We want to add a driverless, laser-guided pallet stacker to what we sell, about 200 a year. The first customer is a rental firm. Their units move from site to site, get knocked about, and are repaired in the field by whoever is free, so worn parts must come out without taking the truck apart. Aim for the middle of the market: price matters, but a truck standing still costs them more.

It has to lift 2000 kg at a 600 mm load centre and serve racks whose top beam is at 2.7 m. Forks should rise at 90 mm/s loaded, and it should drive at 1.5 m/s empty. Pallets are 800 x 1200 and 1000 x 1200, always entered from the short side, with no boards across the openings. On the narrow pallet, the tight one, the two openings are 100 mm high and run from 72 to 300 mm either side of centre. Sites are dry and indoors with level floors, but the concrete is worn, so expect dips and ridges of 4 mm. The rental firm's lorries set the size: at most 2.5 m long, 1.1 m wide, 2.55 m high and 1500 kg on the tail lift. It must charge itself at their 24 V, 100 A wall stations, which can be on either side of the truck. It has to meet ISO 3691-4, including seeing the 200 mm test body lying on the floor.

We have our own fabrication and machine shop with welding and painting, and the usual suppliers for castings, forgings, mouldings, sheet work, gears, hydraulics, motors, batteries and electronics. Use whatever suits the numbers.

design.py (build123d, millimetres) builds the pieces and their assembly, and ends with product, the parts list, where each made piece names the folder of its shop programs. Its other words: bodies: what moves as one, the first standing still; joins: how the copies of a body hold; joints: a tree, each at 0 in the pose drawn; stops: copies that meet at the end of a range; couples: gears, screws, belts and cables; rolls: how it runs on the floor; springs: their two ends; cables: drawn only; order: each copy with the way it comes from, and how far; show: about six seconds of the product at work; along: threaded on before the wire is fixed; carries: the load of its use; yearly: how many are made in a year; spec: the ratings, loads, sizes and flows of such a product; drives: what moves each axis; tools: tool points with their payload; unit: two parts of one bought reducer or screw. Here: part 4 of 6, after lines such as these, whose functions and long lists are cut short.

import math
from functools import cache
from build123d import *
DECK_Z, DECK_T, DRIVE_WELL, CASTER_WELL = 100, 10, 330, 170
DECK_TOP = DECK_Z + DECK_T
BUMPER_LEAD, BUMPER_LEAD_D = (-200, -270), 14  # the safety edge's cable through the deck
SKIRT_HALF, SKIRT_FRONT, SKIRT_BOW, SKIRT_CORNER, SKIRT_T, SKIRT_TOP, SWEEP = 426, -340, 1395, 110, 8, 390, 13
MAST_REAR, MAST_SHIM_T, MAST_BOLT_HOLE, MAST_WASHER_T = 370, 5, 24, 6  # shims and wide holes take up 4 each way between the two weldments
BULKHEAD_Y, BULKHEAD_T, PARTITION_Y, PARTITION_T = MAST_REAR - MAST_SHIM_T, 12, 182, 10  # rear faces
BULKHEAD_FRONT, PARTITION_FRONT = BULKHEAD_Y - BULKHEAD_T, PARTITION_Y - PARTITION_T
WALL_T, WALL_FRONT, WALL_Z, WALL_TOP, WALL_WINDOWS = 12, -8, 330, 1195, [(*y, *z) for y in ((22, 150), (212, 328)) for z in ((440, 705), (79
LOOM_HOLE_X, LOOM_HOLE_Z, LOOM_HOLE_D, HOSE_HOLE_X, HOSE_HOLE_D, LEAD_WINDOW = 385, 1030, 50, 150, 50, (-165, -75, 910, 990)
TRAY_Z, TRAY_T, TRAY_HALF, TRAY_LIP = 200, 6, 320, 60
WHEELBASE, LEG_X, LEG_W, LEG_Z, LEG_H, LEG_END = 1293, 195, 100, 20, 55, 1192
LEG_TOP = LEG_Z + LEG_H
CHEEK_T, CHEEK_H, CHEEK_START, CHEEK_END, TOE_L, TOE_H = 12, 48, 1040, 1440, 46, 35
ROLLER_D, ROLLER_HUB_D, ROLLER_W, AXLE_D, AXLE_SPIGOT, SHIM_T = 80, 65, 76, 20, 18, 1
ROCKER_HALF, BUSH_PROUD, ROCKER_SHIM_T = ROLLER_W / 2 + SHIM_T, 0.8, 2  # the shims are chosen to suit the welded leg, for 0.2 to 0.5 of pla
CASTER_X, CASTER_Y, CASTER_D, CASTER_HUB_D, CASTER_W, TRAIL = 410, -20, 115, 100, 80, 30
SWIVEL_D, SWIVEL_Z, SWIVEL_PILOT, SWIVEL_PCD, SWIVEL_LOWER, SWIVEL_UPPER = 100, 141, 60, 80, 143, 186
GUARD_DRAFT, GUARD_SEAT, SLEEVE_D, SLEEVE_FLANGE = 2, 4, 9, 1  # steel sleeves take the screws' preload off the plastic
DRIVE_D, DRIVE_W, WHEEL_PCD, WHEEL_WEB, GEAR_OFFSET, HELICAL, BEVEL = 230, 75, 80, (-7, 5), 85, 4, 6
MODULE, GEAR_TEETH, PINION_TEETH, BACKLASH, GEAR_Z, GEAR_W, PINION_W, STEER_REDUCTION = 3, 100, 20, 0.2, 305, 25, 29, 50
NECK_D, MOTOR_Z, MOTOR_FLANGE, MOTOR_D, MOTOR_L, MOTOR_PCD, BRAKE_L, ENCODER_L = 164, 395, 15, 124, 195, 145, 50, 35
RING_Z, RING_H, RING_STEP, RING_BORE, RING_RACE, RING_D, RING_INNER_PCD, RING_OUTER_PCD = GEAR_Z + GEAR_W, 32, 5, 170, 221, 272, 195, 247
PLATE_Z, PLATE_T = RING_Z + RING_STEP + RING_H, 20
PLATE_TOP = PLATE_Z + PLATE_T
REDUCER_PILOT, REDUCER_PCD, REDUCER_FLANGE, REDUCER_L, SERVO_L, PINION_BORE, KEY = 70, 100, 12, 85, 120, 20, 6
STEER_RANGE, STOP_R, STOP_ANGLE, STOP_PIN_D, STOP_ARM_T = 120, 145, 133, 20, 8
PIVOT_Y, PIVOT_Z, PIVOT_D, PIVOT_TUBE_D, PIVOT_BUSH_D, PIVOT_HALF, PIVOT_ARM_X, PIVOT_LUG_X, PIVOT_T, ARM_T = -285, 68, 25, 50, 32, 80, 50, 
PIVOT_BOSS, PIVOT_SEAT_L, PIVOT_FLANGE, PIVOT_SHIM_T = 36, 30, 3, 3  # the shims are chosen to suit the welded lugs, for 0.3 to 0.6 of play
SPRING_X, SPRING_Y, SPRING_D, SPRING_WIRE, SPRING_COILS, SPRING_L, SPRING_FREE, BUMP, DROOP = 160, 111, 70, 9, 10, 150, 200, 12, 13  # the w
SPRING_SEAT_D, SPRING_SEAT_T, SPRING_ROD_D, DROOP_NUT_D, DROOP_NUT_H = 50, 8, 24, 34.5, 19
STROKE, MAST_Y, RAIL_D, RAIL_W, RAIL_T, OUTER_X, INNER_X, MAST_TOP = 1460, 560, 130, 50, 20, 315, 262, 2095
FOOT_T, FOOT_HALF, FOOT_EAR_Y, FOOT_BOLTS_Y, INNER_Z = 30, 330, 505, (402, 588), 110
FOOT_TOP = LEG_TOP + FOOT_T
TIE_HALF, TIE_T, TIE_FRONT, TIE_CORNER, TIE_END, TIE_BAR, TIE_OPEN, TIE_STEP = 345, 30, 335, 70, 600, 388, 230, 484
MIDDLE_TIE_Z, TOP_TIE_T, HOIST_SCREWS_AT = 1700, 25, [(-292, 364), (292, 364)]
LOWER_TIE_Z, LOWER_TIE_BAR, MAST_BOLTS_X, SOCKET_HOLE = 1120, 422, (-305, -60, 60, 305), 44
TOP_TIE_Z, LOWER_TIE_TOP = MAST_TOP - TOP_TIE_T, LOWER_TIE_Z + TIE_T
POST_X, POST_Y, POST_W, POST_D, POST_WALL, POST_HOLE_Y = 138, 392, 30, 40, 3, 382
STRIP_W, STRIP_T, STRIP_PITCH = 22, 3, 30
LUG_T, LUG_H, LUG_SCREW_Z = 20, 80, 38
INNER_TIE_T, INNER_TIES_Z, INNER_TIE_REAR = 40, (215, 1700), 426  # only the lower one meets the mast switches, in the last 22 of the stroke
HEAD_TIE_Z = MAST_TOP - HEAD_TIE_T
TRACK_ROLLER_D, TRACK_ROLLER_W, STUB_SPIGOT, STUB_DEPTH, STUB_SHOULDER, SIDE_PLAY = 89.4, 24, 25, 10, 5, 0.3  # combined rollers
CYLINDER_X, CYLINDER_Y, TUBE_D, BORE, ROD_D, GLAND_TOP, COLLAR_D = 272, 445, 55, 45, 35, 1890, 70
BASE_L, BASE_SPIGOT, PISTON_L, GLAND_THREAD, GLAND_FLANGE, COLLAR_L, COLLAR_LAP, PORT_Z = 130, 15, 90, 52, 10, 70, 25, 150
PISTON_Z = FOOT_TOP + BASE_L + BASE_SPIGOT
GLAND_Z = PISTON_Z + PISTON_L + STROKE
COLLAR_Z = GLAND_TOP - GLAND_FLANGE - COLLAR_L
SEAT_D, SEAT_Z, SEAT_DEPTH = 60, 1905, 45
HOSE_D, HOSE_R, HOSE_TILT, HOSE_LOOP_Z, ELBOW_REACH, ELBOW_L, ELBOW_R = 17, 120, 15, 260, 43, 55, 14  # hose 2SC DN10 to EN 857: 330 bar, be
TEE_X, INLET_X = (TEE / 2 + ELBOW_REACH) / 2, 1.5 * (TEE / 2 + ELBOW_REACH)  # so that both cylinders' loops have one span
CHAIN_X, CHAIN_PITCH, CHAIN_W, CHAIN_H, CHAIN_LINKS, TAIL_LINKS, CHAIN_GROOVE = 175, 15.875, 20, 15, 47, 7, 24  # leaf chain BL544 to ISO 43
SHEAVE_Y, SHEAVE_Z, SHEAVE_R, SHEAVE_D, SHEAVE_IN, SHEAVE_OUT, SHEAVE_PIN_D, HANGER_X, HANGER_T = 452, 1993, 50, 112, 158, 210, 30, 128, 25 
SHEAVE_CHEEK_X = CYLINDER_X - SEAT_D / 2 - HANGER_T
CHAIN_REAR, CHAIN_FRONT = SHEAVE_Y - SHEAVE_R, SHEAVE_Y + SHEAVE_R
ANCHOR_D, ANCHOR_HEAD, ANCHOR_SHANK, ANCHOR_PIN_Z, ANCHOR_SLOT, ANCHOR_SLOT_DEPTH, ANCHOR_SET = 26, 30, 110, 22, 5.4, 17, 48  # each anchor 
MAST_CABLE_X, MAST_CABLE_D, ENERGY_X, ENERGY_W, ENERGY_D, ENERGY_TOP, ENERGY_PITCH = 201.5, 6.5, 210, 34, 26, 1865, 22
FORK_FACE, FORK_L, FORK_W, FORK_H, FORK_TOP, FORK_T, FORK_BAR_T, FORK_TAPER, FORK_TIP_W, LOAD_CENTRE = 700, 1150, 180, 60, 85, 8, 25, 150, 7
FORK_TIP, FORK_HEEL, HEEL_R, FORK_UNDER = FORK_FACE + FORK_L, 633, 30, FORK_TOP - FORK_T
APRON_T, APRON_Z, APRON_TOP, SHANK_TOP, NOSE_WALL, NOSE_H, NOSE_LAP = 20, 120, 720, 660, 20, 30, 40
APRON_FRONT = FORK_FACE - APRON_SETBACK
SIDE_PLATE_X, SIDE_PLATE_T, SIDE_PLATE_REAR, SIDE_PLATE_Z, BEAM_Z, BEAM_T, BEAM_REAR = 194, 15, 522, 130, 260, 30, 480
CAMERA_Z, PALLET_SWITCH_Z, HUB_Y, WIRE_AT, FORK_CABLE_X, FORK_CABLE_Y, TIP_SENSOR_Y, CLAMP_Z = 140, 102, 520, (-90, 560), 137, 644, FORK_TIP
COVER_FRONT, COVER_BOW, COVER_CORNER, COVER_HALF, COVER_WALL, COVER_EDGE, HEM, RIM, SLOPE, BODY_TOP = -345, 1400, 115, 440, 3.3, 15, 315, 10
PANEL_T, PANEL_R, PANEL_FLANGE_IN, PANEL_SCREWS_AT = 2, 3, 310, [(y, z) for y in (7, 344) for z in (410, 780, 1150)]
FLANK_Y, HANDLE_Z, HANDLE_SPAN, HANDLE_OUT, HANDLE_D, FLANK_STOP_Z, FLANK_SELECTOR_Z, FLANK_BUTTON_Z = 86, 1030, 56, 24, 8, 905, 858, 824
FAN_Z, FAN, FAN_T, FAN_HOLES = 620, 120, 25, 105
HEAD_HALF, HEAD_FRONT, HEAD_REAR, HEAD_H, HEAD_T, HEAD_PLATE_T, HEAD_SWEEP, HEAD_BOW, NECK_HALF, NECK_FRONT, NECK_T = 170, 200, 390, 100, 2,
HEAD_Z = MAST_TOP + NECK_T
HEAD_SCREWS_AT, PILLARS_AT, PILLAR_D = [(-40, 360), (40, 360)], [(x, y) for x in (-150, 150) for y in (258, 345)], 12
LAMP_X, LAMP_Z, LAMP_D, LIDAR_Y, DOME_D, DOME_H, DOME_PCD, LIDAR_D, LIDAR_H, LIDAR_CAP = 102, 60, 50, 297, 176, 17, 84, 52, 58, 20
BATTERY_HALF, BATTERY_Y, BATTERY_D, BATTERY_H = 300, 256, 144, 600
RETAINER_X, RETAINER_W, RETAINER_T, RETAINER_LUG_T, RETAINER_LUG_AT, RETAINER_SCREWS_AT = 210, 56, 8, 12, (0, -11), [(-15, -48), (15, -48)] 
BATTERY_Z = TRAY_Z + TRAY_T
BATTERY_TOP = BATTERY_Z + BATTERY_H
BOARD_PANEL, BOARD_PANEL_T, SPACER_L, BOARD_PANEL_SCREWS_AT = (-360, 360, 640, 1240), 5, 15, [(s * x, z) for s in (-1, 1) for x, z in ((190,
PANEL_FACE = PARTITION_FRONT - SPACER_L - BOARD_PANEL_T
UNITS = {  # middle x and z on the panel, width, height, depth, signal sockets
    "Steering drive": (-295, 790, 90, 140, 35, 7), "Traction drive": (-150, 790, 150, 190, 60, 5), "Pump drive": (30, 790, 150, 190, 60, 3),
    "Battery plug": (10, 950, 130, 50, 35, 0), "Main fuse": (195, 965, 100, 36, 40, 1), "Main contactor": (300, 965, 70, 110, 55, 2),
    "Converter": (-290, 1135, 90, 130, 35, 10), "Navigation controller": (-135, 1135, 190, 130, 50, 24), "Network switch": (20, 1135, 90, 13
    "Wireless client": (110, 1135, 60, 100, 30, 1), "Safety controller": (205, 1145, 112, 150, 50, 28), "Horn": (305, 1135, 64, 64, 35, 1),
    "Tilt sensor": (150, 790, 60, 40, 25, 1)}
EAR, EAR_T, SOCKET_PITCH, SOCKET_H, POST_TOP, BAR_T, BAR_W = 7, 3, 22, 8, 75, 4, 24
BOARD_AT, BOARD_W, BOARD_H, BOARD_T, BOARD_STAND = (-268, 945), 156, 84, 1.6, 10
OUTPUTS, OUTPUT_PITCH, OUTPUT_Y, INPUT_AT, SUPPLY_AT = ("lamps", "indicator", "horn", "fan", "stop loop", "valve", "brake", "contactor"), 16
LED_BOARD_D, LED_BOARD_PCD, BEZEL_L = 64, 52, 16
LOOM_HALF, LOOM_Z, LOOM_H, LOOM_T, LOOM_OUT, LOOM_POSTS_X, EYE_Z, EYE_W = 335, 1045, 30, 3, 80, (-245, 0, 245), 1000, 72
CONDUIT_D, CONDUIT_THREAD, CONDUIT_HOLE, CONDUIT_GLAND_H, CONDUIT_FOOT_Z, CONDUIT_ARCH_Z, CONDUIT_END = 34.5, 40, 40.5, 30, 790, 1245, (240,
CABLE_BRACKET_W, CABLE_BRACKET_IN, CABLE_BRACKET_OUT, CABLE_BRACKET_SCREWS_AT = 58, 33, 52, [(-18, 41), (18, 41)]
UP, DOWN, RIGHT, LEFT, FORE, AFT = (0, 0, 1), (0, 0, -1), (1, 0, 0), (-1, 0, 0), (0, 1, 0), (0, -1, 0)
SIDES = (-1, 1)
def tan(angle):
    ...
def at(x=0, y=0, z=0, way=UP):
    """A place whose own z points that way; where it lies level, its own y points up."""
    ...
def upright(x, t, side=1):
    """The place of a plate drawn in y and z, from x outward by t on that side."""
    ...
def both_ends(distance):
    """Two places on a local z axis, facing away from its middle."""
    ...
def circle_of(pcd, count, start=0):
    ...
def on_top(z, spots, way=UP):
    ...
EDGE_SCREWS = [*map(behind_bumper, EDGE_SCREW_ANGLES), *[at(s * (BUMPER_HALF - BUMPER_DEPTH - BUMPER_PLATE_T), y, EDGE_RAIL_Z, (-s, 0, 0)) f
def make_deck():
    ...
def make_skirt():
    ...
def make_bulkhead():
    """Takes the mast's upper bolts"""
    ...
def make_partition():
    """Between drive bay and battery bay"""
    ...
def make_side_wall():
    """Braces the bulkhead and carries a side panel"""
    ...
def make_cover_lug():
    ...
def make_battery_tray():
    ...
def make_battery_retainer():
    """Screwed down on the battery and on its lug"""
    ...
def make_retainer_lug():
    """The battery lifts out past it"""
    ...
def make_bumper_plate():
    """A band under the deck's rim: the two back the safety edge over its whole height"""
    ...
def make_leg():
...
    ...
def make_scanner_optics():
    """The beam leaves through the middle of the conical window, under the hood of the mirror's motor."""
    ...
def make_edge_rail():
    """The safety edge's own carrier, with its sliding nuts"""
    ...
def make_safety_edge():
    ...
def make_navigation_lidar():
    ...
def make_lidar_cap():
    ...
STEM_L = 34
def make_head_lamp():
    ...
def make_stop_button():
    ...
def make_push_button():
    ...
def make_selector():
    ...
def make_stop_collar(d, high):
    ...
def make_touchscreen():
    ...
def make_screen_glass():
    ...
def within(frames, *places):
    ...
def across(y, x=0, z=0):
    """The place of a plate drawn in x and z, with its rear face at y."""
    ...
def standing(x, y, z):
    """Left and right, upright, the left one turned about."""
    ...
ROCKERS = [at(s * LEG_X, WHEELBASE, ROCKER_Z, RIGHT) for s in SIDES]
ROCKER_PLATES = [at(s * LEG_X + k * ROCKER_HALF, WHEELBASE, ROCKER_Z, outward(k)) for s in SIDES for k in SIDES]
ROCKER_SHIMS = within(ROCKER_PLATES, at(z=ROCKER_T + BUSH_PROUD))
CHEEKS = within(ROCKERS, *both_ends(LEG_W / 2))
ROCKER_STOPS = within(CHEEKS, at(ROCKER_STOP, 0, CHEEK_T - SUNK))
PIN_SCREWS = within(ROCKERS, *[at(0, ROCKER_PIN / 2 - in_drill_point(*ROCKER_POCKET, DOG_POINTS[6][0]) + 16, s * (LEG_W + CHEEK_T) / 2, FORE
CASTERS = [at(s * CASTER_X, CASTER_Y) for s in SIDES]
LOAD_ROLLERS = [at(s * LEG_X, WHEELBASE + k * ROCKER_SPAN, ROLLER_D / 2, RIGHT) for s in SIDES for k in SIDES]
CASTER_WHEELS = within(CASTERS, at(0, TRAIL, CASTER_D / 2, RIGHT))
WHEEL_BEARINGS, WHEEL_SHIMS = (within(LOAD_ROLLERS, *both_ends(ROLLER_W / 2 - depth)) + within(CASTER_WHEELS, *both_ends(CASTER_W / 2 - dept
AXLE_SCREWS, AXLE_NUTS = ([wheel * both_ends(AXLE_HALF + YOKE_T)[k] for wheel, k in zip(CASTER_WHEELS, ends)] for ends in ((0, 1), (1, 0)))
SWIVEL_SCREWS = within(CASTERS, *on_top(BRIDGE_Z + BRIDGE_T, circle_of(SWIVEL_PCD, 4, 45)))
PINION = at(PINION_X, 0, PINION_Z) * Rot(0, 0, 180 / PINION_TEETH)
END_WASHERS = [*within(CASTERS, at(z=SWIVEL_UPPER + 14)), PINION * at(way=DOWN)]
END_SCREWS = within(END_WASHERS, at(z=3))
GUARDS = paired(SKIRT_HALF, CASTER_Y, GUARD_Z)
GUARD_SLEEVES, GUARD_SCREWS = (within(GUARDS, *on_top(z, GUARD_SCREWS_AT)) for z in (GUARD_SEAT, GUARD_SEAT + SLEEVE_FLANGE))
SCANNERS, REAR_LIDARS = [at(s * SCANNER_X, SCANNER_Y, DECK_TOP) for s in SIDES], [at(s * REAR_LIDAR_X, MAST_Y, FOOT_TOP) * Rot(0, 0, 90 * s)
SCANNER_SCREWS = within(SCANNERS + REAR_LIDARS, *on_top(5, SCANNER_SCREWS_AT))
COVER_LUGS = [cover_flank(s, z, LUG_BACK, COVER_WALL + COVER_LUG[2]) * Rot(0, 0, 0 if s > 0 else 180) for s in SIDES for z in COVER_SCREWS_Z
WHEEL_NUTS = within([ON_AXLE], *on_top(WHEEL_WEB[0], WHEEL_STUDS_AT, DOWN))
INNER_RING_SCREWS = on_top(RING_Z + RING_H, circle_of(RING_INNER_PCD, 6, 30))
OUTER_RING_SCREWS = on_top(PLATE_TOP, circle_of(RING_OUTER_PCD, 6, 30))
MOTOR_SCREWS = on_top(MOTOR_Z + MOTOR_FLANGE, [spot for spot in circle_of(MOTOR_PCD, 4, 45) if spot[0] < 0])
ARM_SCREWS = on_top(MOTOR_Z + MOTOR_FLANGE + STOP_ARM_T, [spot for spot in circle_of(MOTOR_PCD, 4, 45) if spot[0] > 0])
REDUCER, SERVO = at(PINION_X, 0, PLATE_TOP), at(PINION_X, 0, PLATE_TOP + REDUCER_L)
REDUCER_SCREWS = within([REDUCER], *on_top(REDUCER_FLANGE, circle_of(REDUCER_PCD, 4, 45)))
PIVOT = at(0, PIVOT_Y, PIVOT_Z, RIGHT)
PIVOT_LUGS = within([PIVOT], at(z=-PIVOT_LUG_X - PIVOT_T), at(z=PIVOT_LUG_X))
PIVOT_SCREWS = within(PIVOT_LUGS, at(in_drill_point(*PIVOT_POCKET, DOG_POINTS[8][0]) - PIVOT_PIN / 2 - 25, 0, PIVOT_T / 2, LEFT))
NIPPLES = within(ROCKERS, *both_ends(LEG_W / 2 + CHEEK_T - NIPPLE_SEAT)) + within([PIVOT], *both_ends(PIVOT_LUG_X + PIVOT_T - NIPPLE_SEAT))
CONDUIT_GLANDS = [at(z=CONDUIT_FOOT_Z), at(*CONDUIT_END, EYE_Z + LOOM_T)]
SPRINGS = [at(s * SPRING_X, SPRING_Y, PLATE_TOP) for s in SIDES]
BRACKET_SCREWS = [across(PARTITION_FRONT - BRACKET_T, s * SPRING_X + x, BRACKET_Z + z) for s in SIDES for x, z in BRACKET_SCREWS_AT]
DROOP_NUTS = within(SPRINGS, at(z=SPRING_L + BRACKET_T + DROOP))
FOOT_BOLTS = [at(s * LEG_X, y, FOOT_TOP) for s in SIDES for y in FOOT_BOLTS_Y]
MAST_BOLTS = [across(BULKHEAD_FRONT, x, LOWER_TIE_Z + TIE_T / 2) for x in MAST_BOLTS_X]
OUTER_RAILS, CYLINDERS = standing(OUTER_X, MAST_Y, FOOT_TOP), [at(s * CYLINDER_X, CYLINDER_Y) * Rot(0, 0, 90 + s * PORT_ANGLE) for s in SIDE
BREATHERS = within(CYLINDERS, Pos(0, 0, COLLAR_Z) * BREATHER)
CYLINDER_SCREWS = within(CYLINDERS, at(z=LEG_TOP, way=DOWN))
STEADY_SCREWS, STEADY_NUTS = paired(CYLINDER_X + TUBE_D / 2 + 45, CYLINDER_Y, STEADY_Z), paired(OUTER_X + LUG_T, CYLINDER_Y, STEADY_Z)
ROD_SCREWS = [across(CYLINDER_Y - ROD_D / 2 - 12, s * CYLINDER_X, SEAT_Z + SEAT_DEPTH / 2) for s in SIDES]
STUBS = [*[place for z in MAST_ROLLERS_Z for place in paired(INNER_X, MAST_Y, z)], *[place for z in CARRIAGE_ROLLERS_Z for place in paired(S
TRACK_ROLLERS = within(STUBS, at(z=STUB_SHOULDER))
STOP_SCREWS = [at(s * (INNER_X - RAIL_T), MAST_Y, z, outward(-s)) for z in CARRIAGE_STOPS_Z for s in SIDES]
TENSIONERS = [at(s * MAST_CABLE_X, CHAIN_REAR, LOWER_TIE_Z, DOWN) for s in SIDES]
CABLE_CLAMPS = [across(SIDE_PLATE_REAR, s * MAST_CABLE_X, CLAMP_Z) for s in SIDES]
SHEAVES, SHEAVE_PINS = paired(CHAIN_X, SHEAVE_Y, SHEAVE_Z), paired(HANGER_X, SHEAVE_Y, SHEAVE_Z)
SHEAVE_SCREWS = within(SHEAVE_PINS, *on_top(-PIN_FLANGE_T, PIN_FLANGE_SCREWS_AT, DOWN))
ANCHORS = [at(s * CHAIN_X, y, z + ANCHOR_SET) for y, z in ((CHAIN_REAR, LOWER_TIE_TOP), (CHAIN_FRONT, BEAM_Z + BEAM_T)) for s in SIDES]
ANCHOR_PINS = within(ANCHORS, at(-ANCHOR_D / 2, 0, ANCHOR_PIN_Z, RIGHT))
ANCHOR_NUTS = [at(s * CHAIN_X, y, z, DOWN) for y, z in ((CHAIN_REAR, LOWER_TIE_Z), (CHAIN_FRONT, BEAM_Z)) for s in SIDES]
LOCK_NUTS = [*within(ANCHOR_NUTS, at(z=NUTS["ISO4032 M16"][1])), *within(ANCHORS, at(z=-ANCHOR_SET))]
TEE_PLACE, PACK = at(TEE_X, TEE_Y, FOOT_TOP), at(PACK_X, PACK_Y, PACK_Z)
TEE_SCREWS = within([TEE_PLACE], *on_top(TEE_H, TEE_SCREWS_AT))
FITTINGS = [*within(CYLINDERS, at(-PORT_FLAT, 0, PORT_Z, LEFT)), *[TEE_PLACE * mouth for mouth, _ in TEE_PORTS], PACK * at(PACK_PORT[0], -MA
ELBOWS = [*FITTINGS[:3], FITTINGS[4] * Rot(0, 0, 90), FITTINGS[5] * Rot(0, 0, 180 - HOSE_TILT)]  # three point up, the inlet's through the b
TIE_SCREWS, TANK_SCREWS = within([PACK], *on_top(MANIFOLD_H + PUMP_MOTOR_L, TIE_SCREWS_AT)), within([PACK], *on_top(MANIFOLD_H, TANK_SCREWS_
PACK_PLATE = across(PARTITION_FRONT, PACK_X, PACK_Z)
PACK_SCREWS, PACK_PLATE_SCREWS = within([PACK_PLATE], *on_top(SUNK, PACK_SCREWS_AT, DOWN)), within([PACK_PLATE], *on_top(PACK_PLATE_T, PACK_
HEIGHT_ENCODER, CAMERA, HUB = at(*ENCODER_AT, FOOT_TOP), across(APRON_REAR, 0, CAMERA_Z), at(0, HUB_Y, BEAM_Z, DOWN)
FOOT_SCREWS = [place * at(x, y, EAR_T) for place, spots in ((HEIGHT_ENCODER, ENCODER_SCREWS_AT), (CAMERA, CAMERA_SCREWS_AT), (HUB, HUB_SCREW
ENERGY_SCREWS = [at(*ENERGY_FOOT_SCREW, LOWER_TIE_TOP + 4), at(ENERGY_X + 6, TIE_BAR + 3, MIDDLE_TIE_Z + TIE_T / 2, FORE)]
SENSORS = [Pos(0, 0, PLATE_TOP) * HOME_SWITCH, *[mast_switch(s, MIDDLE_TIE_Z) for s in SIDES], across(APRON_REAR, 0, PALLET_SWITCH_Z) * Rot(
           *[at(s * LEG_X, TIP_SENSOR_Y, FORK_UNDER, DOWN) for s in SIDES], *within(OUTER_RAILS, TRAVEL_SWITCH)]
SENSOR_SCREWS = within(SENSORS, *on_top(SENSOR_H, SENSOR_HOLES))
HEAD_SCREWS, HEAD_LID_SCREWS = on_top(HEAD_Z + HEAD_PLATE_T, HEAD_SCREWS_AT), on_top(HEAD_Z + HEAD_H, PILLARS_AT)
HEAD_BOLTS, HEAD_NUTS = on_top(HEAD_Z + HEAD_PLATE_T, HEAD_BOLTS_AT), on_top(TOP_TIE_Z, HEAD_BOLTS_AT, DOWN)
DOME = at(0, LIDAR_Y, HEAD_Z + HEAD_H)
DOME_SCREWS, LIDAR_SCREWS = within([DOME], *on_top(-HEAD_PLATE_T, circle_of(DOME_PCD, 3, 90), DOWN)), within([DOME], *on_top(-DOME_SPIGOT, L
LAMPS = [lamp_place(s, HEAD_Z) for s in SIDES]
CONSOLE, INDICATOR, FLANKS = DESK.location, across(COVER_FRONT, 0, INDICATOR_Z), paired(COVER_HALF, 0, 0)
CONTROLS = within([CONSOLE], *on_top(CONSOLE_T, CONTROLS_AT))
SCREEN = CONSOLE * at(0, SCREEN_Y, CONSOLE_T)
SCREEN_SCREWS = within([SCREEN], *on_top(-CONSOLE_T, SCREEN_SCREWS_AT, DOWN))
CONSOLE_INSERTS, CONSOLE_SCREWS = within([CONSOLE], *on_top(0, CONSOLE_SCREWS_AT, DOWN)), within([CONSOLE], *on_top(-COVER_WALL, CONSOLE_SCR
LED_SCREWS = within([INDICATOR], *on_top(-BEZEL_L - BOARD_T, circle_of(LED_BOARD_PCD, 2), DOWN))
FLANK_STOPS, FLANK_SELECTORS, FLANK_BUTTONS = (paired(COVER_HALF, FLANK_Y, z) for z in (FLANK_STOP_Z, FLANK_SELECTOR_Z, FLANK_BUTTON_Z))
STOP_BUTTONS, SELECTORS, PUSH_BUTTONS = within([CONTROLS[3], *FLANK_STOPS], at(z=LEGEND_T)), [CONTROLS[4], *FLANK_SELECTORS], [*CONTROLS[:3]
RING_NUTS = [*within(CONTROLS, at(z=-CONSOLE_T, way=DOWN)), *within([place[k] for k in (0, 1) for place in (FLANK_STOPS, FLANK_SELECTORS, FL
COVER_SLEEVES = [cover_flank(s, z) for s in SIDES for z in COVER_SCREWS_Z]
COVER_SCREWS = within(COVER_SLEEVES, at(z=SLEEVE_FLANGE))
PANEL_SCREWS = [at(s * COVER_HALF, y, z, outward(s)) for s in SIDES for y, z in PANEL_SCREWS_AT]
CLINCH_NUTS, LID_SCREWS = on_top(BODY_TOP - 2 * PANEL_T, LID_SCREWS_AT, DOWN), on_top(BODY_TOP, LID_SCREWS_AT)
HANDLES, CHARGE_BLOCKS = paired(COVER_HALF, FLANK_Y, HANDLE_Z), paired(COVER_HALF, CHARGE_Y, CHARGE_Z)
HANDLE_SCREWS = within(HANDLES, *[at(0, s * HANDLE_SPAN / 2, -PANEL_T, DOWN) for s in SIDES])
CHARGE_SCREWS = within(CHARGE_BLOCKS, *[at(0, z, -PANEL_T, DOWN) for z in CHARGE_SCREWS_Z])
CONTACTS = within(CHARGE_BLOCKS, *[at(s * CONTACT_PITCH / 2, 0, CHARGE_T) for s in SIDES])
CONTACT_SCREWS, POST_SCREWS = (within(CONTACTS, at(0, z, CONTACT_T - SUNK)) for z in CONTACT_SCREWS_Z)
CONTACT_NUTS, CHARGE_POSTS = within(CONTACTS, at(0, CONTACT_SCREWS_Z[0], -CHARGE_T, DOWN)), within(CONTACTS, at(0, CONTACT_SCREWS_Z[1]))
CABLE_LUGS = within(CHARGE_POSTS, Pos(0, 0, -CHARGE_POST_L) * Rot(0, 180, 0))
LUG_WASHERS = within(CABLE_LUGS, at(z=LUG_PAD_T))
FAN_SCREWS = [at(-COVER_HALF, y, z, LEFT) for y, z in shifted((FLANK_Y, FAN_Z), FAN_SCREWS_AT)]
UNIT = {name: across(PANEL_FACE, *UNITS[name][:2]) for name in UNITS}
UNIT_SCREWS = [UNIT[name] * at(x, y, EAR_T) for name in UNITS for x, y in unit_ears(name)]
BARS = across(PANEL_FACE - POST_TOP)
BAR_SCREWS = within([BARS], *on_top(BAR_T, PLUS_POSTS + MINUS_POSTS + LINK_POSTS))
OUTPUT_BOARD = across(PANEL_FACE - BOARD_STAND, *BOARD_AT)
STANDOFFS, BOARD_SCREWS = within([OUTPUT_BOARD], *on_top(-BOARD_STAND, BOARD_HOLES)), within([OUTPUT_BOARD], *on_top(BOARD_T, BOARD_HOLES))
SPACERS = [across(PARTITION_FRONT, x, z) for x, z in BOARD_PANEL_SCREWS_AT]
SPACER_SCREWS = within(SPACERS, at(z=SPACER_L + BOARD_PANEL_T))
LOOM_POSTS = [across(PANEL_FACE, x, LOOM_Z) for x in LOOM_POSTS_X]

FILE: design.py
RETAINERS = [at(s * RETAINER_X, BULKHEAD_FRONT, BATTERY_TOP) for s in SIDES]
RETAINER_SCREWS = within(RETAINERS, *on_top(RETAINER_T, [RETAINER_LUG_AT, *RETAINER_SCREWS_AT]))
BULKHEAD_GROMMETS, PARTITION_GROMMETS = ([across(y, s * LOOM_HOLE_X, LOOM_HOLE_Z) for s in SIDES] for y in (BULKHEAD_FRONT, PARTITION_FRONT))

SCREWS = {  # name: size and places; screws into metal, the wheel's nuts, the spring rods and the pistons are set with threadlocker
    "Rocker stop": ("ISO10642 M10x20", ROCKER_STOPS), "Pin screw": ("ISO4028 M6x16", PIN_SCREWS), "Axle screw": ("ISO4762 M12x120", AXLE_SCREWS), "Swivel screw": ("ISO4762 M8x25", SWIVEL_SCREWS), "End screw": ("ISO4762 M8x16", END_SCREWS),
    "Guard screw": ("ISO4762 M6x12", GUARD_SCREWS), "Bumper bolt": ("ISO4762 M6x12", EDGE_SCREWS), "Scanner screw": ("ISO4762 M5x12", SCANNER_SCREWS),
    "Inner ring screw": ("ISO4762 M10x70", INNER_RING_SCREWS), "Outer ring screw": ("ISO4762 M10x35", OUTER_RING_SCREWS), "Motor screw": ("ISO4762 M8x30", MOTOR_SCREWS),
    "Arm screw": ("ISO4762 M8x40", ARM_SCREWS), "Reducer screw": ("ISO4762 M6x25", REDUCER_SCREWS), "Pivot screw": ("ISO4028 M8x25", PIVOT_SCREWS), "Bracket screw": ("ISO4762 M10x20", BRACKET_SCREWS),
    "Foot bolt": ("ISO4017 M16x55", within(FOOT_BOLTS, at(z=3))), "Mast bolt": ("ISO4017 M16x45", within(MAST_BOLTS, at(z=MAST_WASHER_T))), "Cylinder screw": ("ISO4762 M12x45", CYLINDER_SCREWS),
    "Steady screw": ("ISO4017 M12x45", STEADY_SCREWS), "Rod screw": ("ISO4026 M8x12", ROD_SCREWS), "Hoist screw": ("ISO4017 M16x20", on_top(MAST_TOP, HOIST_SCREWS_AT)), "Stop screw": ("ISO4762 M12x12", STOP_SCREWS),
    "Tee screw": ("ISO4762 M6x80", TEE_SCREWS), "Pack screw": ("ISO10642 M10x30", PACK_SCREWS), "Pack plate screw": ("ISO4762 M10x20", PACK_PLATE_SCREWS),
    "Tie screw": ("ISO4762 M6x250", TIE_SCREWS), "Tank screw": ("ISO4762 M6x70", TANK_SCREWS), "Foot screw": ("ISO4762 M5x12", FOOT_SCREWS), "Energy chain screw": ("ISO7380 M5x12", ENERGY_SCREWS), "Sensor screw": ("ISO4762 M3x20", SENSOR_SCREWS),
    "Head screw": ("ISO4762 M8x45", HEAD_SCREWS), "Head bolt": ("ISO4762 M8x65", HEAD_BOLTS), "Head lid screw": ("ISO7380 M5x12", HEAD_LID_SCREWS), "Dome screw": ("ISO4762 M5x10", DOME_SCREWS), "Lidar screw": ("ISO4762 M4x35", LIDAR_SCREWS),
    "Screen screw": ("ISO4762 M3x12", SCREEN_SCREWS), "Console screw": ("ISO7380 M4x8", CONSOLE_SCREWS), "Indicator screw": ("ISO4762 M3x8", LED_SCREWS), "Cover screw": ("ISO7380 M6x12", COVER_SCREWS),
    "Panel screw": ("ISO7380 M6x12", PANEL_SCREWS), "Lid screw": ("ISO7380 M5x8", LID_SCREWS), "Handle screw": ("ISO7380 M4x8", HANDLE_SCREWS), "Charge block screw": ("ISO7380 M6x16", CHARGE_SCREWS),
    "Contact screw": ("ISO10642 M8x40", CONTACT_SCREWS), "Fan screw": ("ISO7380 M4x12", FAN_SCREWS), "Unit screw": ("ISO4762 M5x8", UNIT_SCREWS), "Bar screw": ("ISO4762 M8x16", BAR_SCREWS),
    "Board screw": ("ISO4762 M3x6", BOARD_SCREWS), "Spacer screw": ("ISO4762 M8x12", SPACER_SCREWS), "Retainer screw": ("ISO4762 M8x20", RETAINER_SCREWS),
    "Loom screw": ("ISO4762 M6x12", within(LOOM_POSTS, at(z=LOOM_OUT + LOOM_T))), "Cable bracket screw": ("ISO4762 M5x12", on_top(BRAKE_TOP + LOOM_T, CABLE_BRACKET_SCREWS_AT)),
    "Sheave screw": ("ISO4762 M6x20", SHEAVE_SCREWS), "Post screw": ("ISO10642 M8x20", POST_SCREWS), "Lug screw": ("ISO4762 M8x16", within(LUG_WASHERS, at(z=2)))}


def screws(name):
    size, places = SCREWS[name]
    return [place * make_screw(size) for place in places]


def copies(piece, places):
    return [place * piece for place in places]


if __name__ == "__main__":
    assembly = Compound(children=[
        at(z=DECK_Z) * make_deck(),  # Deck-1
        at(z=DECK_TOP) * make_skirt(),  # Skirt-1
        across(BULKHEAD_Y) * make_bulkhead(),  # Bulkhead-1
        across(PARTITION_Y) * make_partition(),  # Partition-1
        *[upright(SKIRT_HALF, WALL_T, s) * make_side_wall() for s in SIDES],  # Side wall
        *copies(make_cover_lug(), COVER_LUGS),  # Cover lug
        at(0, BULKHEAD_FRONT, TRAY_Z) * make_battery_tray(),  # Battery tray-1
        *[at(s * LEG_X, PARTITION_Y, LEG_Z) * make_leg() for s in SIDES],  # Leg
        *[at(s * LEG_X, PARTITION_Y + 6, LEG_TOP) * make_leg_packer() for s in SIDES],  # Leg packer
        *copies(make_leg_cheek(), CHEEKS),  # Leg cheek
        *[at(s * LEG_X, CHEEK_END - 6, LEG_Z + 4) * make_leg_toe() for s in SIDES],  # Leg toe
        *copies(make_caster_bridge(), standing(CASTER_X, CASTER_Y, DECK_TOP)),  # Caster bridge
        *copies(make_pivot_lug(), PIVOT_LUGS),  # Pivot lug
        *copies(make_retainer_lug(), within(RETAINERS, at(z=-RETAINER_LUG_T))),  # Retainer lug
        at() * make_bumper_plate(),  # Bumper plate-1
        at() * make_safety_edge(),  # Safety edge-1
        at() * make_edge_rail(),  # Edge rail-1
        *copies(make_corner_scanner(), SCANNERS),  # Corner scanner
        *copies(make_scanner_optics(), SCANNERS + REAR_LIDARS),  # Scanner optics
        *copies(make_caster_guard(), GUARDS),  # Caster guard

        *copies(make_rocker_plate(), ROCKER_PLATES),  # Rocker plate
        *copies(make_rocker_bush(), ROCKER_PLATES),  # Rocker bush
        *copies(make_rocker_pin(), ROCKERS),  # Rocker pin
        *copies(make_grease_nipple(), NIPPLES),  # Grease nipple
        *copies(make_ring(20.1, 28, ROCKER_SHIM_T), ROCKER_SHIMS),  # Rocker shim
        *copies(make_roller_axle(), LOAD_ROLLERS),  # Roller axle
        *copies(make_wheel_axle(), CASTER_WHEELS),  # Wheel axle
        *copies(make_nut("ISO7040 M12"), AXLE_NUTS),  # Axle nut
        *copies(make_roller_hub(), LOAD_ROLLERS),  # Roller hub
        *copies(make_roller_tyre(), LOAD_ROLLERS),  # Roller tyre
        *copies(make_caster_hub(), CASTER_WHEELS),  # Caster hub
        *copies(make_caster_tyre(), CASTER_WHEELS),  # Caster tyre
        *copies(make_ring(20, 28.6, 14), WHEEL_BEARINGS),  # Wheel bearing inner
        *copies(make_ring(29.2, 47, 14), WHEEL_BEARINGS),  # Wheel bearing outer
        *copies(make_ring(20.1, 28, SHIM_T), WHEEL_SHIMS),  # Wheel shim
        *copies(make_caster_yoke(), CASTERS),  # Caster yoke
        *copies(make_kingpin(), CASTERS),  # Kingpin
        *copies(make_swivel_housing(), CASTERS),  # Swivel housing
        *copies(make_ring(25, 33.6, 15), within(CASTERS, at(z=SWIVEL_LOWER))),  # Lower swivel inner
        *copies(make_ring(34.2, 52, 15), within(CASTERS, at(z=SWIVEL_LOWER))),  # Lower swivel outer
        *copies(make_ring(20, 28.6, 14), within(CASTERS, at(z=SWIVEL_UPPER))),  # Upper swivel inner
        *copies(make_ring(29.2, 47, 14), within(CASTERS, at(z=SWIVEL_UPPER))),  # Upper swivel outer
        *copies(make_end_washer(), END_WASHERS),  # End washer

        at() * make_gearbox_case(),  # Gearbox case-1
        ON_AXLE * make_wheel_shaft(),  # Wheel shaft-1
        at(GEAR_OFFSET) * make_layshaft(),  # Layshaft-1
        at() * make_input_shaft(),  # Input shaft-1
        ON_AXLE * make_drive_wheel(),  # Drive wheel-1
        *copies(make_flange_nut(12, 26, 18, 12), WHEEL_NUTS),  # Wheel nut
        at(z=MOTOR_Z) * make_traction_motor(),  # Traction motor-1
        at(z=MOTOR_Z) * make_traction_stator(),  # Traction stator-1
        at(z=MOTOR_Z) * make_traction_rotor(),  # Traction rotor-1
        at(z=MOTOR_Z + MOTOR_L) * make_traction_brake(),  # Traction brake-1
        at(z=MOTOR_Z + MOTOR_L + BRAKE_L) * make_traction_encoder(),  # Traction encoder-1
        at(z=GEAR_Z) * make_steering_gear(),  # Steering gear-1
        at(z=RING_Z) * make_slewing_inner(),  # Slewing inner-1
        at(z=RING_Z) * make_slewing_outer(),  # Slewing outer-1
        at(z=MOTOR_Z + MOTOR_FLANGE) * make_stop_arm(),  # Stop arm-1
        at(z=PLATE_Z) * make_drive_plate(),  # Drive plate-1
        *copies(make_pivot_arm(), within([PIVOT], at(z=-PIVOT_ARM_X - ARM_T), at(z=PIVOT_ARM_X))),  # Pivot arm
        PIVOT * make_pivot_tube(),  # Pivot tube-1
        *copies(make_pivot_bush(), within([PIVOT], *both_ends(PIVOT_HALF))),  # Pivot bush
        PIVOT * Rot(0, 0, 90) * make_pivot_pin(),  # Pivot pin-1
        *copies(make_ring(25.1, 35, PIVOT_SHIM_T), within([PIVOT], *both_ends(PIVOT_HALF + PIVOT_FLANGE))),  # Pivot shim
        *copies(make_spring_pin(STOP_PIN_D, 4, 50), on_top(PLATE_Z + 2, STOP_PINS_AT)),  # Stop pin
        REDUCER * make_steering_reducer(),  # Steering reducer-1
        REDUCER * Rot(0, 0, 180 / PINION_TEETH) * make_steering_shaft(),  # Steering shaft-1
        SERVO * make_steering_motor(),  # Steering motor-1
        SERVO * make_steering_rotor(),  # Steering rotor-1
        PINION * make_steering_pinion(),  # Steering pinion-1
        PINION * make_key(),  # Pinion key-1
        *copies(make_spring(), SPRINGS),  # Drive spring
        *copies(make_spring_rod(), SPRINGS),  # Spring rod
        *copies(make_spring_seat(), SPRINGS),  # Spring seat
        *copies(make_spring_bracket(), within(SPRINGS, at(z=SPRING_L))),  # Spring bracket
        *copies(make_flange_nut(16, DROOP_NUT_D, 24, DROOP_NUT_H), DROOP_NUTS),  # Droop nut
        at(z=BRAKE_TOP) * make_cable_bracket(),  # Cable bracket-1
        *copies(make_conduit_gland(), CONDUIT_GLANDS),  # Conduit gland
        *copies(make_ring_nut(CONDUIT_THREAD, 46, 5), within(CONDUIT_GLANDS, at(z=-LOOM_T, way=DOWN))),  # Gland nut
        *copies(make_ring(17, 30, 3), FOOT_BOLTS),  # Washer
        *copies(make_ring(17, 40, MAST_WASHER_T), MAST_BOLTS),  # Mast washer
        *copies(make_mast_shim(), within(MAST_BOLTS, at(z=-BULKHEAD_T - MAST_SHIM_T))),  # Mast shim

        at(z=LEG_TOP) * make_mast_foot(),  # Mast foot-1
        *copies(make_outer_rail(), OUTER_RAILS),  # Outer rail
        at(z=LOWER_TIE_Z) * make_lower_tie(),  # Lower tie-1
        at(z=MIDDLE_TIE_Z) * make_middle_tie(),  # Middle tie-1
        at(z=TOP_TIE_Z) * make_top_tie(),  # Top tie-1
        *copies(make_tower_post(), standing(POST_X, POST_Y, LOWER_TIE_TOP)),  # Tower post
        across(TIE_BAR + STRIP_T, POST_W / 2 + STRIP_W / 2 - POST_X, LOWER_TIE_TOP) * make_cable_rail(),  # Cable rail-1
        across(TIE_BAR + STRIP_T, POST_X - POST_W / 2 - STRIP_W / 2, LOWER_TIE_TOP) * make_cable_guard(),  # Cable guard-1
        *[Pos(0, CYLINDER_Y, MIDDLE_TIE_Z + TIE_T) * upright(OUTER_X, LUG_T, s) * make_cylinder_lug() for s in SIDES],  # Cylinder lug
        *copies(make_nut("ISO4035 M12"), STEADY_NUTS),  # Steady nut
        *copies(make_inner_rail(), standing(INNER_X, MAST_Y, INNER_Z)),  # Inner rail
        *[at(z=z) * make_inner_tie() for z in INNER_TIES_Z],  # Inner tie
        at(z=HEAD_TIE_Z) * make_head_tie(),  # Head tie-1
        *[at(s * CYLINDER_X, CYLINDER_Y, SEAT_Z) * make_rod_seat() for s in SIDES],  # Rod seat
        *[Pos(0, SHEAVE_Y, SHEAVE_Z) * upright(HANGER_X, HANGER_T, s) * make_sheave_hanger() for s in SIDES],  # Sheave hanger
        *[Pos(0, SHEAVE_Y, SHEAVE_Z) * upright(SHEAVE_CHEEK_X, HANGER_T, s) * make_sheave_cheek() for s in SIDES],  # Sheave cheek
        *copies(make_sheave(), SHEAVES),  # Sheave
        *copies(make_sheave_pin(), SHEAVE_PINS),  # Sheave pin
        *copies(make_sheave_spacer(), within(SHEAVE_PINS, at(z=HANGER_T))),  # Sheave spacer
        *copies(make_race(SHEAVE_PIN_D, 40, SHEAVE_BEARING_D, SHEAVE_BEARING_W, False), within(SHEAVES, at(z=-SHEAVE_BEARING_W / 2))),  # Sheave bearing inner
        *copies(make_race(SHEAVE_PIN_D, 40, SHEAVE_BEARING_D, SHEAVE_BEARING_W, True), within(SHEAVES, at(z=-SHEAVE_BEARING_W / 2))),  # Sheave bearing outer
        *copies(make_sheave_sleeve(), within(SHEAVES, at(z=SHEAVE_BEARING_W / 2))),  # Sheave sleeve
        *copies(make_stub_axle(), STUBS),  # Stub axle
        *copies(make_race(ROLLER_BORE, ROLLER_RACE, TRACK_ROLLER_D, TRACK_ROLLER_W, False), TRACK_ROLLERS),  # Track roller inner
        *copies(make_race(ROLLER_BORE, ROLLER_RACE, TRACK_ROLLER_D, TRACK_ROLLER_W, True), TRACK_ROLLERS),  # Track roller outer
        *copies(make_chain_anchor(), ANCHORS),  # Chain anchor
        *copies(make_nut("ISO4032 M16"), ANCHOR_NUTS),  # Anchor nut
        *copies(make_nut("ISO4035 M16"), LOCK_NUTS),  # Lock nut
        *copies(make_anchor_pin(), ANCHOR_PINS),  # Anchor pin
        *copies(make_clip(5, 11, 0.7, 4.1), within(ANCHOR_PINS, at(z=ANCHOR_GROOVE + 0.02))),  # Anchor clip
        *copies(make_chain(CHAIN_LINKS), within(ANCHORS[:2], at(z=ANCHOR_PIN_Z))),  # Lift chain
        *copies(make_chain(TAIL_LINKS), within(ANCHORS[2:], at(z=ANCHOR_PIN_Z))),  # Chain tail
        at(ENERGY_X, ENERGY_Y, LOWER_TIE_TOP) * make_energy_chain(),  # Energy chain-1
        *copies(make_cable_tensioner(), TENSIONERS),  # Cable tensioner

        *copies(make_cable_clamp(), CABLE_CLAMPS),  # Cable clamp

        *copies(make_cylinder_base(), within(CYLINDERS, at(z=FOOT_TOP))),  # Cylinder base
        *copies(make_cylinder_tube(), within(CYLINDERS, at(z=FOOT_TOP + BASE_L))),  # Cylinder tube
        *copies(make_cylinder_collar(), within(CYLINDERS, at(z=COLLAR_Z))),  # Cylinder collar
        *copies(make_cylinder_gland(), within(CYLINDERS, at(z=GLAND_Z))),  # Cylinder gland
        *copies(make_piston(), within(CYLINDERS, at(z=PISTON_Z))),  # Piston
        *copies(make_piston_rod(), within(CYLINDERS, at(z=PISTON_Z + PISTON_L))),  # Piston rod
        *copies(make_ring(37, BORE + 1, 6), within(CYLINDERS, at(z=PISTON_Z + PISTON_SEAL_Z + 0.5))),  # Piston seal
        *copies(make_ring(42, BORE - 0.06, 14.8), within(CYLINDERS, at(z=PISTON_Z + GUIDE_RING_Z + 0.1))),  # Guide ring
        *copies(make_o_ring(), within(CYLINDERS, at(z=GLAND_Z + O_RING_Z))),  # Gland O-ring
        *copies(make_ring(ROD_D - 1, 43, 6), within(CYLINDERS, at(z=GLAND_Z + ROD_SEAL_Z + 0.5))),  # Rod seal
        *copies(make_ring(ROD_D - 1, 43, 4), within(CYLINDERS, at(z=GLAND_Z + WIPER_Z + 0.5))),  # Rod wiper
        *copies(make_breather(), BREATHERS),  # Breather
        TEE_PLACE * make_tee_block(),  # Tee block-1
        *copies(make_fitting(), FITTINGS[:2]),  # Burst valve
        *copies(make_fitting(), FITTINGS[2:]),  # Hose fitting
        FITTINGS[3] * make_hose_end(),  # Hose end-1
        *copies(make_hose_elbow(), ELBOWS),  # Hose elbow
        PACK_PLATE * make_pack_plate(),  # Pack plate-1
        PACK * make_pump_manifold(),  # Pump manifold-1
        PACK * make_pump_motor(),  # Pump motor-1
        PACK * make_oil_tank(),  # Oil tank-1

        across(APRON_FRONT) * make_apron(),  # Apron-1
        *[at(s * LEG_X + x, way=RIGHT) * make_fork_bar() for s in SIDES for x in (-FORK_W / 2, FORK_W / 2 - FORK_BAR_T)],  # Fork bar
        *[at(s * LEG_X, 0, FORK_UNDER) * make_fork_top() for s in SIDES],  # Fork top
        *[at(s * LEG_X, FORK_TIP, FORK_UNDER - NOSE_H) * make_fork_nose() for s in SIDES],  # Fork nose
        *[upright(SIDE_PLATE_X, SIDE_PLATE_T, s) * make_carriage_side() for s in SIDES],  # Carriage side
        at(z=BEAM_Z) * make_anchor_beam(),  # Anchor beam-1
        at(0, FORK_HEEL, SHANK_TOP) * make_carriage_bar(),  # Carriage bar-1
        CAMERA * make_pallet_camera(),  # Pallet camera-1
        HUB * make_sensor_hub(),  # Sensor hub-1
        at(*WIRE_AT, BEAM_Z, DOWN) * make_wire_eye(),  # Wire eye-1
        HEIGHT_ENCODER * make_height_encoder(),  # Height encoder-1
        *copies(make_corner_scanner(), REAR_LIDARS),  # Rear lidar
        *copies(make_block_sensor(), SENSORS),  # Sensor

        at(z=MAST_TOP) * make_head_neck(),  # Head neck-1
        *copies(make_nut("ISO4032 M8"), HEAD_NUTS),  # Head nut
        at(z=HEAD_Z) * make_head_floor(),  # Head floor-1
        at(z=HEAD_Z + HEAD_PLATE_T) * make_head_front(),  # Head front-1
        across(HEAD_REAR, 0, HEAD_Z + HEAD_PLATE_T) * make_head_back(),  # Head back-1
        *copies(make_head_pillar(), on_top(HEAD_Z + HEAD_PLATE_T, PILLARS_AT)),  # Head pillar
        at(z=HEAD_Z + HEAD_H - HEAD_PLATE_T) * make_head_lid(),  # Head lid-1
        DOME * make_lidar_dome(),  # Lidar dome-1
        DOME * at(z=DOME_H) * make_navigation_lidar(),  # Navigation lidar-1
        DOME * at(z=DOME_H) * make_lidar_cap(),  # Lidar cap-1
        *copies(make_head_lamp(), LAMPS),  # Head lamp

        at() * make_front_cover(),  # Front cover-1
        CONSOLE * make_console(),  # Console-1
        *copies(make_insert(), CONSOLE_INSERTS),  # Console insert
        SCREEN * make_touchscreen(),  # Touchscreen-1
        SCREEN * make_screen_glass(),  # Screen glass-1
        *copies(make_stop_button(), STOP_BUTTONS),  # Stop button
        CONTROLS[3] * make_stop_collar(42, 5),  # Stop legend-1
        *copies(make_stop_collar(60, 18), FLANK_STOPS),  # Stop shroud
        *copies(make_selector(), SELECTORS),  # Selector
        *copies(make_push_button(), PUSH_BUTTONS),  # Push button
        CONTROLS[5] * make_push_button(),  # Start button-1
        *copies(make_ring_nut(22, 26, 4), RING_NUTS),  # Ring nut
        INDICATOR * make_indicator_bezel(),  # Indicator bezel-1
        INDICATOR * at(z=2) * make_indicator_lens(),  # Indicator lens-1
        INDICATOR * at(z=-BEZEL_L - BOARD_T) * make_indicator_board(),  # Indicator board-1
        FLANKS[0] * make_left_panel(),  # Left panel-1
        FLANKS[1] * make_right_panel(),  # Right panel-1
        *copies(make_clinch_nut(), CLINCH_NUTS),  # Clinch nut
        at(z=BODY_TOP - PANEL_T) * make_lid(),  # Lid-1
        *copies(make_handle(), HANDLES),  # Handle
        *copies(make_charge_block(), CHARGE_BLOCKS),  # Charge block
        *copies(make_charge_contact(), CONTACTS),  # Charge contact
        *copies(make_nut("ISO4032 M8"), CONTACT_NUTS),  # Contact nut
        *copies(make_charge_post(), CHARGE_POSTS),  # Charge post
        *copies(make_cable_lug(), CABLE_LUGS),  # Cable lug
        *copies(make_ring(8.4, 18, 2), LUG_WASHERS),  # Lug washer
        at(PANEL_T - COVER_HALF, FLANK_Y, FAN_Z, RIGHT) * make_fan(),  # Fan-1

        at(0, BATTERY_Y, BATTERY_Z) * make_battery(),  # Battery-1
        *copies(make_battery_retainer(), RETAINERS),  # Battery retainer
        across(PANEL_FACE + BOARD_PANEL_T) * make_electrical_panel(),  # Electrical panel-1
        *copies(make_standoff(8, 13, SPACER_L, 10, 10), SPACERS),  # Panel spacer
        *copies(make_standoff(6, 10, LOOM_OUT, 8, 12), LOOM_POSTS),  # Loom post
        at() * make_loom_rail(),  # Loom rail-1
        at(z=EYE_Z + LOOM_T) * make_grommet(LOOM_HOLE_D, LOOM_T),  # Eye grommet-1
        UNIT["Steering drive"] * make_unit("Steering drive"),  # Steering drive-1
        UNIT["Traction drive"] * make_unit("Traction drive"),  # Traction drive-1
        UNIT["Pump drive"] * make_unit("Pump drive"),  # Pump drive-1
        UNIT["Battery plug"] * make_unit("Battery plug"),  # Battery plug-1
        UNIT["Main fuse"] * make_unit("Main fuse"),  # Main fuse-1
        UNIT["Main contactor"] * make_unit("Main contactor"),  # Main contactor-1
        UNIT["Converter"] * make_unit("Converter"),  # Converter-1
        UNIT["Navigation controller"] * make_unit("Navigation controller"),  # Navigation controller-1
        UNIT["Network switch"] * make_unit("Network switch"),  # Network switch-1
        UNIT["Wireless client"] * make_unit("Wireless client"),  # Wireless client-1
        UNIT["Safety controller"] * make_unit("Safety controller"),  # Safety controller-1
        UNIT["Horn"] * make_unit("Horn"),  # Horn-1
        UNIT["Tilt sensor"] * make_unit("Tilt sensor"),  # Tilt sensor-1
        BARS * make_plus_bar(),  # Plus bar-1
        BARS * make_minus_bar(),  # Minus bar-1
        BARS * make_fuse_link(),  # Fuse link-1
        OUTPUT_BOARD * make_output_board(),  # Output board-1
        *copies(make_standoff(3, 5.5, BOARD_STAND, 5, 7), STANDOFFS),  # Board standoff
        *copies(make_grommet(LOOM_HOLE_D, BULKHEAD_T), BULKHEAD_GROMMETS),  # Bulkhead grommet
        *copies(make_grommet(LOOM_HOLE_D, PARTITION_T), PARTITION_GROMMETS),  # Partition grommet
        at(*BUMPER_LEAD, DECK_TOP) * make_grommet(BUMPER_LEAD_D, DECK_T),  # Deck grommet-1
        across(BULKHEAD_FRONT, INLET_X, PORT_Z) * make_grommet(HOSE_HOLE_D, BULKHEAD_T),  # Tee grommet-1
        across(PARTITION_FRONT, HOSE_HOLE_X, PORT_Z) * make_grommet(HOSE_HOLE_D, PARTITION_T),  # Hose grommet-1
        across(PANEL_FACE) * make_lead_grommet(),  # Lead grommet-1
        *copies(make_sleeve(GUARD_SEAT), GUARD_SLEEVES),  # Guard sleeve
        *copies(make_sleeve(COVER_WALL), COVER_SLEEVES),  # Cover sleeve

        *screws("Rocker stop"),  # Rocker stop
        *screws("Pin screw"),  # Pin screw
        *screws("Axle screw"),  # Axle screw
        *screws("Swivel screw"),  # Swivel screw
        *screws("End screw"),  # End screw
        *screws("Guard screw"),  # Guard screw
        *screws("Bumper bolt"),  # Bumper bolt
        *screws("Scanner screw"),  # Scanner screw
        *screws("Inner ring screw"),  # Inner ring screw
        *screws("Outer ring screw"),  # Outer ring screw
        *screws("Motor screw"),  # Motor screw
        *screws("Arm screw"),  # Arm screw
        *screws("Reducer screw"),  # Reducer screw
        *screws("Pivot screw"),  # Pivot screw
        *screws("Bracket screw"),  # Bracket screw
        *screws("Foot bolt"),  # Foot bolt
        *screws("Mast bolt"),  # Mast bolt
        *screws("Cylinder screw"),  # Cylinder screw
        *screws("Steady screw"),  # Steady screw
        *screws("Rod screw"),  # Rod screw
        *screws("Hoist screw"),  # Hoist screw
        *screws("Stop screw"),  # Stop screw
        *screws("Tee screw"),  # Tee screw
        *screws("Pack screw"),  # Pack screw
        *screws("Pack plate screw"),  # Pack plate screw
        *screws("Tie screw"),  # Tie screw
        *screws("Tank screw"),  # Tank screw
        *screws("Foot screw"),  # Foot screw
        *screws("Energy chain screw"),  # Energy chain screw
        *screws("Sensor screw"),  # Sensor screw
        *screws("Head screw"),  # Head screw
        *screws("Head bolt"),  # Head bolt
        *screws("Head lid screw"),  # Head lid screw
        *screws("Dome screw"),  # Dome screw
        *screws("Lidar screw"),  # Lidar screw
        *screws("Screen screw"),  # Screen screw
        *screws("Console screw"),  # Console screw
        *screws("Indicator screw"),  # Indicator screw
        *screws("Cover screw"),  # Cover screw
        *screws("Panel screw"),  # Panel screw
        *screws("Lid screw"),  # Lid screw
        *screws("Handle screw"),  # Handle screw
        *screws("Charge block screw"),  # Charge block screw
        *screws("Contact screw"),  # Contact screw
        *screws("Fan screw"),  # Fan screw
        *screws("Unit screw"),  # Unit screw
        *screws("Bar screw"),  # Bar screw
        *screws("Board screw"),  # Board screw
        *screws("Spacer screw"),  # Spacer screw
        *screws("Retainer screw"),  # Retainer screw
        *screws("Loom screw"),  # Loom screw
        *screws("Cable bracket screw"),  # Cable bracket screw
        *screws("Sheave screw"),  # Sheave screw
        *screws("Post screw"),  # Post screw
        *screws("Lug screw"),  # Lug screw
    ])


# ---------------------------------------------------------------- cables and hoses

def spot(place, x=0, y=0, z=0):
    return (place * Pos(x, y, z)).position


def lead(d, finish, *way):
    """A cable along straight runs, bent at 3.5 diameters or more; among the corners, a body's name says what carries those after it, and a number gives their radius."""
    body, radius, corners = "frame", 0, []
    for item in way:
        if isinstance(item, str):
            body = item
        elif isinstance(item, (int, float)):
            radius = item
        elif not corners or (Vector(item) - corners[-1][1]).length > 0.5:
            corners.append((body, Vector(item), max(radius, 3.5 * d)))
    while True:
        runs = [b[1] - a[1] for a, b in zip(corners, corners[1:])]
        setback = [0, *[corner[2] * tan(a.get_angle(b) / 2) for a, b, corner in zip(runs, runs[1:], corners[1:])], 0]
        short = [k for k, run in enumerate(runs) if 0 < k < len(runs) - 1 and setback[k] + setback[k + 1] > run.length + 0.01]
        if not short:
            break
        del corners[short[0] + (short[0] == 1)]  # a run too short for two bends is taken at a slant
    through = []
    for k, run in enumerate(runs):
        along = run.normalized()
        for (carrier, corner, _), back in ((corners[k], setback[k]), (corners[k + 1], -setback[k + 1])):
            point = corner + along * back
            if not through or (point - Vector(through[-1][1])).length > 1:
                through.append([carrier, [round(v, 2) for v in point], [round(v, 4) for v in along]])
    return {"d": d, "finish": finish, "through": through}


FREE_SOCKETS = {name: [spot(UNIT[name], x, y, UNITS[name][4] + SOCKET_H) for x, y in unit_sockets(name)] for name in UNITS}
LANES = [(y, z) for z in range(1018, 1078, 6) for y in range(59, 20, -6)]  # the loom runs across on its rail
FREE_SLOTS = {s: shifted((s * LOOM_HOLE_X, LOOM_HOLE_Z), circle_of(24, 6, 0)) for s in SIDES}  # side by side in the grommets
HEADER_H = 9
SIGNAL, ETHERNET, POWER, PLUS, HOSE, SAFE = "grey rubber", "green rubber", "orange rubber", "red rubber", "black rubber", "yellow rubber"


def socket(name):
    return FREE_SOCKETS[name].pop(0)


def terminal(x, y):
    return spot(OUTPUT_BOARD, x, y, BOARD_T + HEADER_H)


def output(name):
    return terminal((OUTPUTS.index(name) - (len(OUTPUTS) - 1) / 2) * OUTPUT_PITCH, OUTPUT_Y)


def loomed(d, finish, way, end):
    """From a device into the loom, along it, and into a socket."""
    (y, z), last = LANES.pop(0), Vector(way[-1])
    return lead(d, finish, *way, "frame", (last.X, last.Y, z), (last.X, y, z), (end.X, y, z), (end.X, y, end.Z), end)


def patched(d, finish, start, end):
    """Between two sockets on the panel."""
    return loomed(d, finish, [start, (start.X, LANES[0][0], start.Z)], end)


def from_mast(d, finish, side, way, end):
    """Along the bulkhead, through both grommets past the battery, and into a socket."""
    (x, z), y, last = FREE_SLOTS[side].pop(0), LANES.pop(0)[0], Vector(way[-1])
    turn = (last.X, last.Y, z) if last.Z > z else (x, last.Y, last.Z)
    return lead(d, finish, *way, "frame", turn, (x, last.Y, z), (x, y, z), (end.X, y, z), (end.X, y, end.Z), end)


def over_sheave(x):
    """From the carriage's side over a sheave to the fixed side."""
    return [["inner mast", [x, CHAIN_FRONT, SHEAVE_Z], UP], ["inner mast", [x, SHEAVE_Y, SHEAVE_Z + SHEAVE_R], AFT], ["inner mast", [x, CHAIN_REAR, SHEAVE_Z], DOWN]]


def mast_cable(side, finish, way, end):
    """High-flex, bent at 7.7 diameters: clamped on the carriage, and kept taut by its tensioner as the chain stretches or is set."""
    x, low = side * MAST_CABLE_X, way[-1][2]
    lower = lead(MAST_CABLE_D, finish, "carriage", *way, (side * 150, CHAIN_FRONT + 33, low), (x, CHAIN_FRONT, low), (x, CHAIN_FRONT, CLAMP_Z + 40))
    fixed = from_mast(MAST_CABLE_D, finish, side, [(x, CHAIN_REAR, ENERGY_TOP), (x, CHAIN_REAR, LOWER_TIE_Z - TENSIONER_L - 70), (side * 290, CHAIN_REAR, LOWER_TIE_Z - TENSIONER_L - 70)], end)
    return {"d": MAST_CABLE_D, "finish": finish, "through": lower["through"] + over_sheave(x) + fixed["through"]}


def over_arch(x=0, y=0):
    """The conduit's way, or that of a lead so far off its middle: from the cable bracket up through the loom rail's eye, and over an arch down to the fixed gland."""
    start, toward = Vector(x, y), Vector(CONDUIT_END).normalized()
    radius = Vector(CONDUIT_END).length / 2 - start.dot(toward)
    end, top = start + toward * 2 * radius, CONDUIT_ARCH_Z - start.dot(toward)
    return ["steering", (x, y, CONDUIT_FOOT_Z + CONDUIT_GLAND_H), "frame", (x, y, EYE_Z), radius, (x, y, top), (end.X, end.Y, top), 0, (end.X, end.Y, EYE_Z + LOOM_T + CONDUIT_GLAND_H)]


def through_conduit(x, y, way, low, across):
    """A lead of the drive unit: it lies loose in the conduit, and leaves it downward and then along x."""
    arch = over_arch(x, y)
    return ["steering", *way, *arch, (*arch[-1][:2], low), (across, arch[-1][1], low)]


def hose_loop(start, end):
    """An upright U from a cylinder to the tee, whose height takes up the hose's change of length."""
    radius = math.hypot(start.X - end.X, start.Y - end.Y) / 2
    return lead(HOSE_D, HOSE, radius, start, *[(p.X, p.Y, HOSE_LOOP_Z + radius) for p in (start, end)], end)


def pump_hose(start, end):
    """Down in front of the tank, and at a slant under tank and battery."""
    foot = Vector(start.X - (start.Z - PORT_Z) * tan(HOSE_TILT), start.Y, PORT_Z)
    run = Vector(HOSE_HOLE_X, PARTITION_Y - PARTITION_T / 2, PORT_Z) - foot
    return lead(HOSE_D, HOSE, HOSE_R, start, foot, foot + run * (end.X - foot.X) / run.X, end)


def chain_run(side):
    """The links that pass over the sheave, between the two ends that are drawn as pieces."""
    x, tail = side * CHAIN_X, BEAM_Z + BEAM_T + ANCHOR_SET + ANCHOR_PIN_Z + TAIL_LINKS * CHAIN_PITCH + CHAIN_H / 2
    fixed = LOWER_TIE_TOP + ANCHOR_SET + ANCHOR_PIN_Z + CHAIN_LINKS * CHAIN_PITCH + CHAIN_H / 2
    return {"d": CHAIN_H, "finish": "blackened steel", "through": [["carriage", [x, CHAIN_FRONT, tail], UP], *over_sheave(x), ["frame", [x, CHAIN_REAR, fixed], DOWN]]}


def behind(control):
    return [spot(control, z=-STEM_L), spot(control, z=-STEM_L - 24)]


def down_post(side):
    return [(side * POST_X, POST_HOLE_Y, HEAD_Z + 40), (side * POST_X, POST_HOLE_Y, LOWER_TIE_Z)]


def from_flank(control, k):
    start, side = spot(control, z=-STEM_L), 1 if control.position.X > 0 else -1
    return [start, (side * (382 - 6 * k), start.Y, start.Z), (side * (382 - 6 * k), 20 - 8 * k, start.Z)]


PLUG, FUSE, PUMP, TRACTION = (UNIT[name] for name in ("Battery plug", "Main fuse", "Pump drive", "Traction drive"))
LEAD_Y, POST_Z, SERVO_TOP = PANEL_FACE - 17, BATTERY_TOP + 15, PLATE_TOP + REDUCER_L + SERVO_L
NAVIGATION, SAFETY, NETWORK, STEERING = "Navigation controller", "Safety controller", "Network switch", "Steering drive"
FERRULES = [place.position for place in within(ELBOWS, ELBOW_END)]
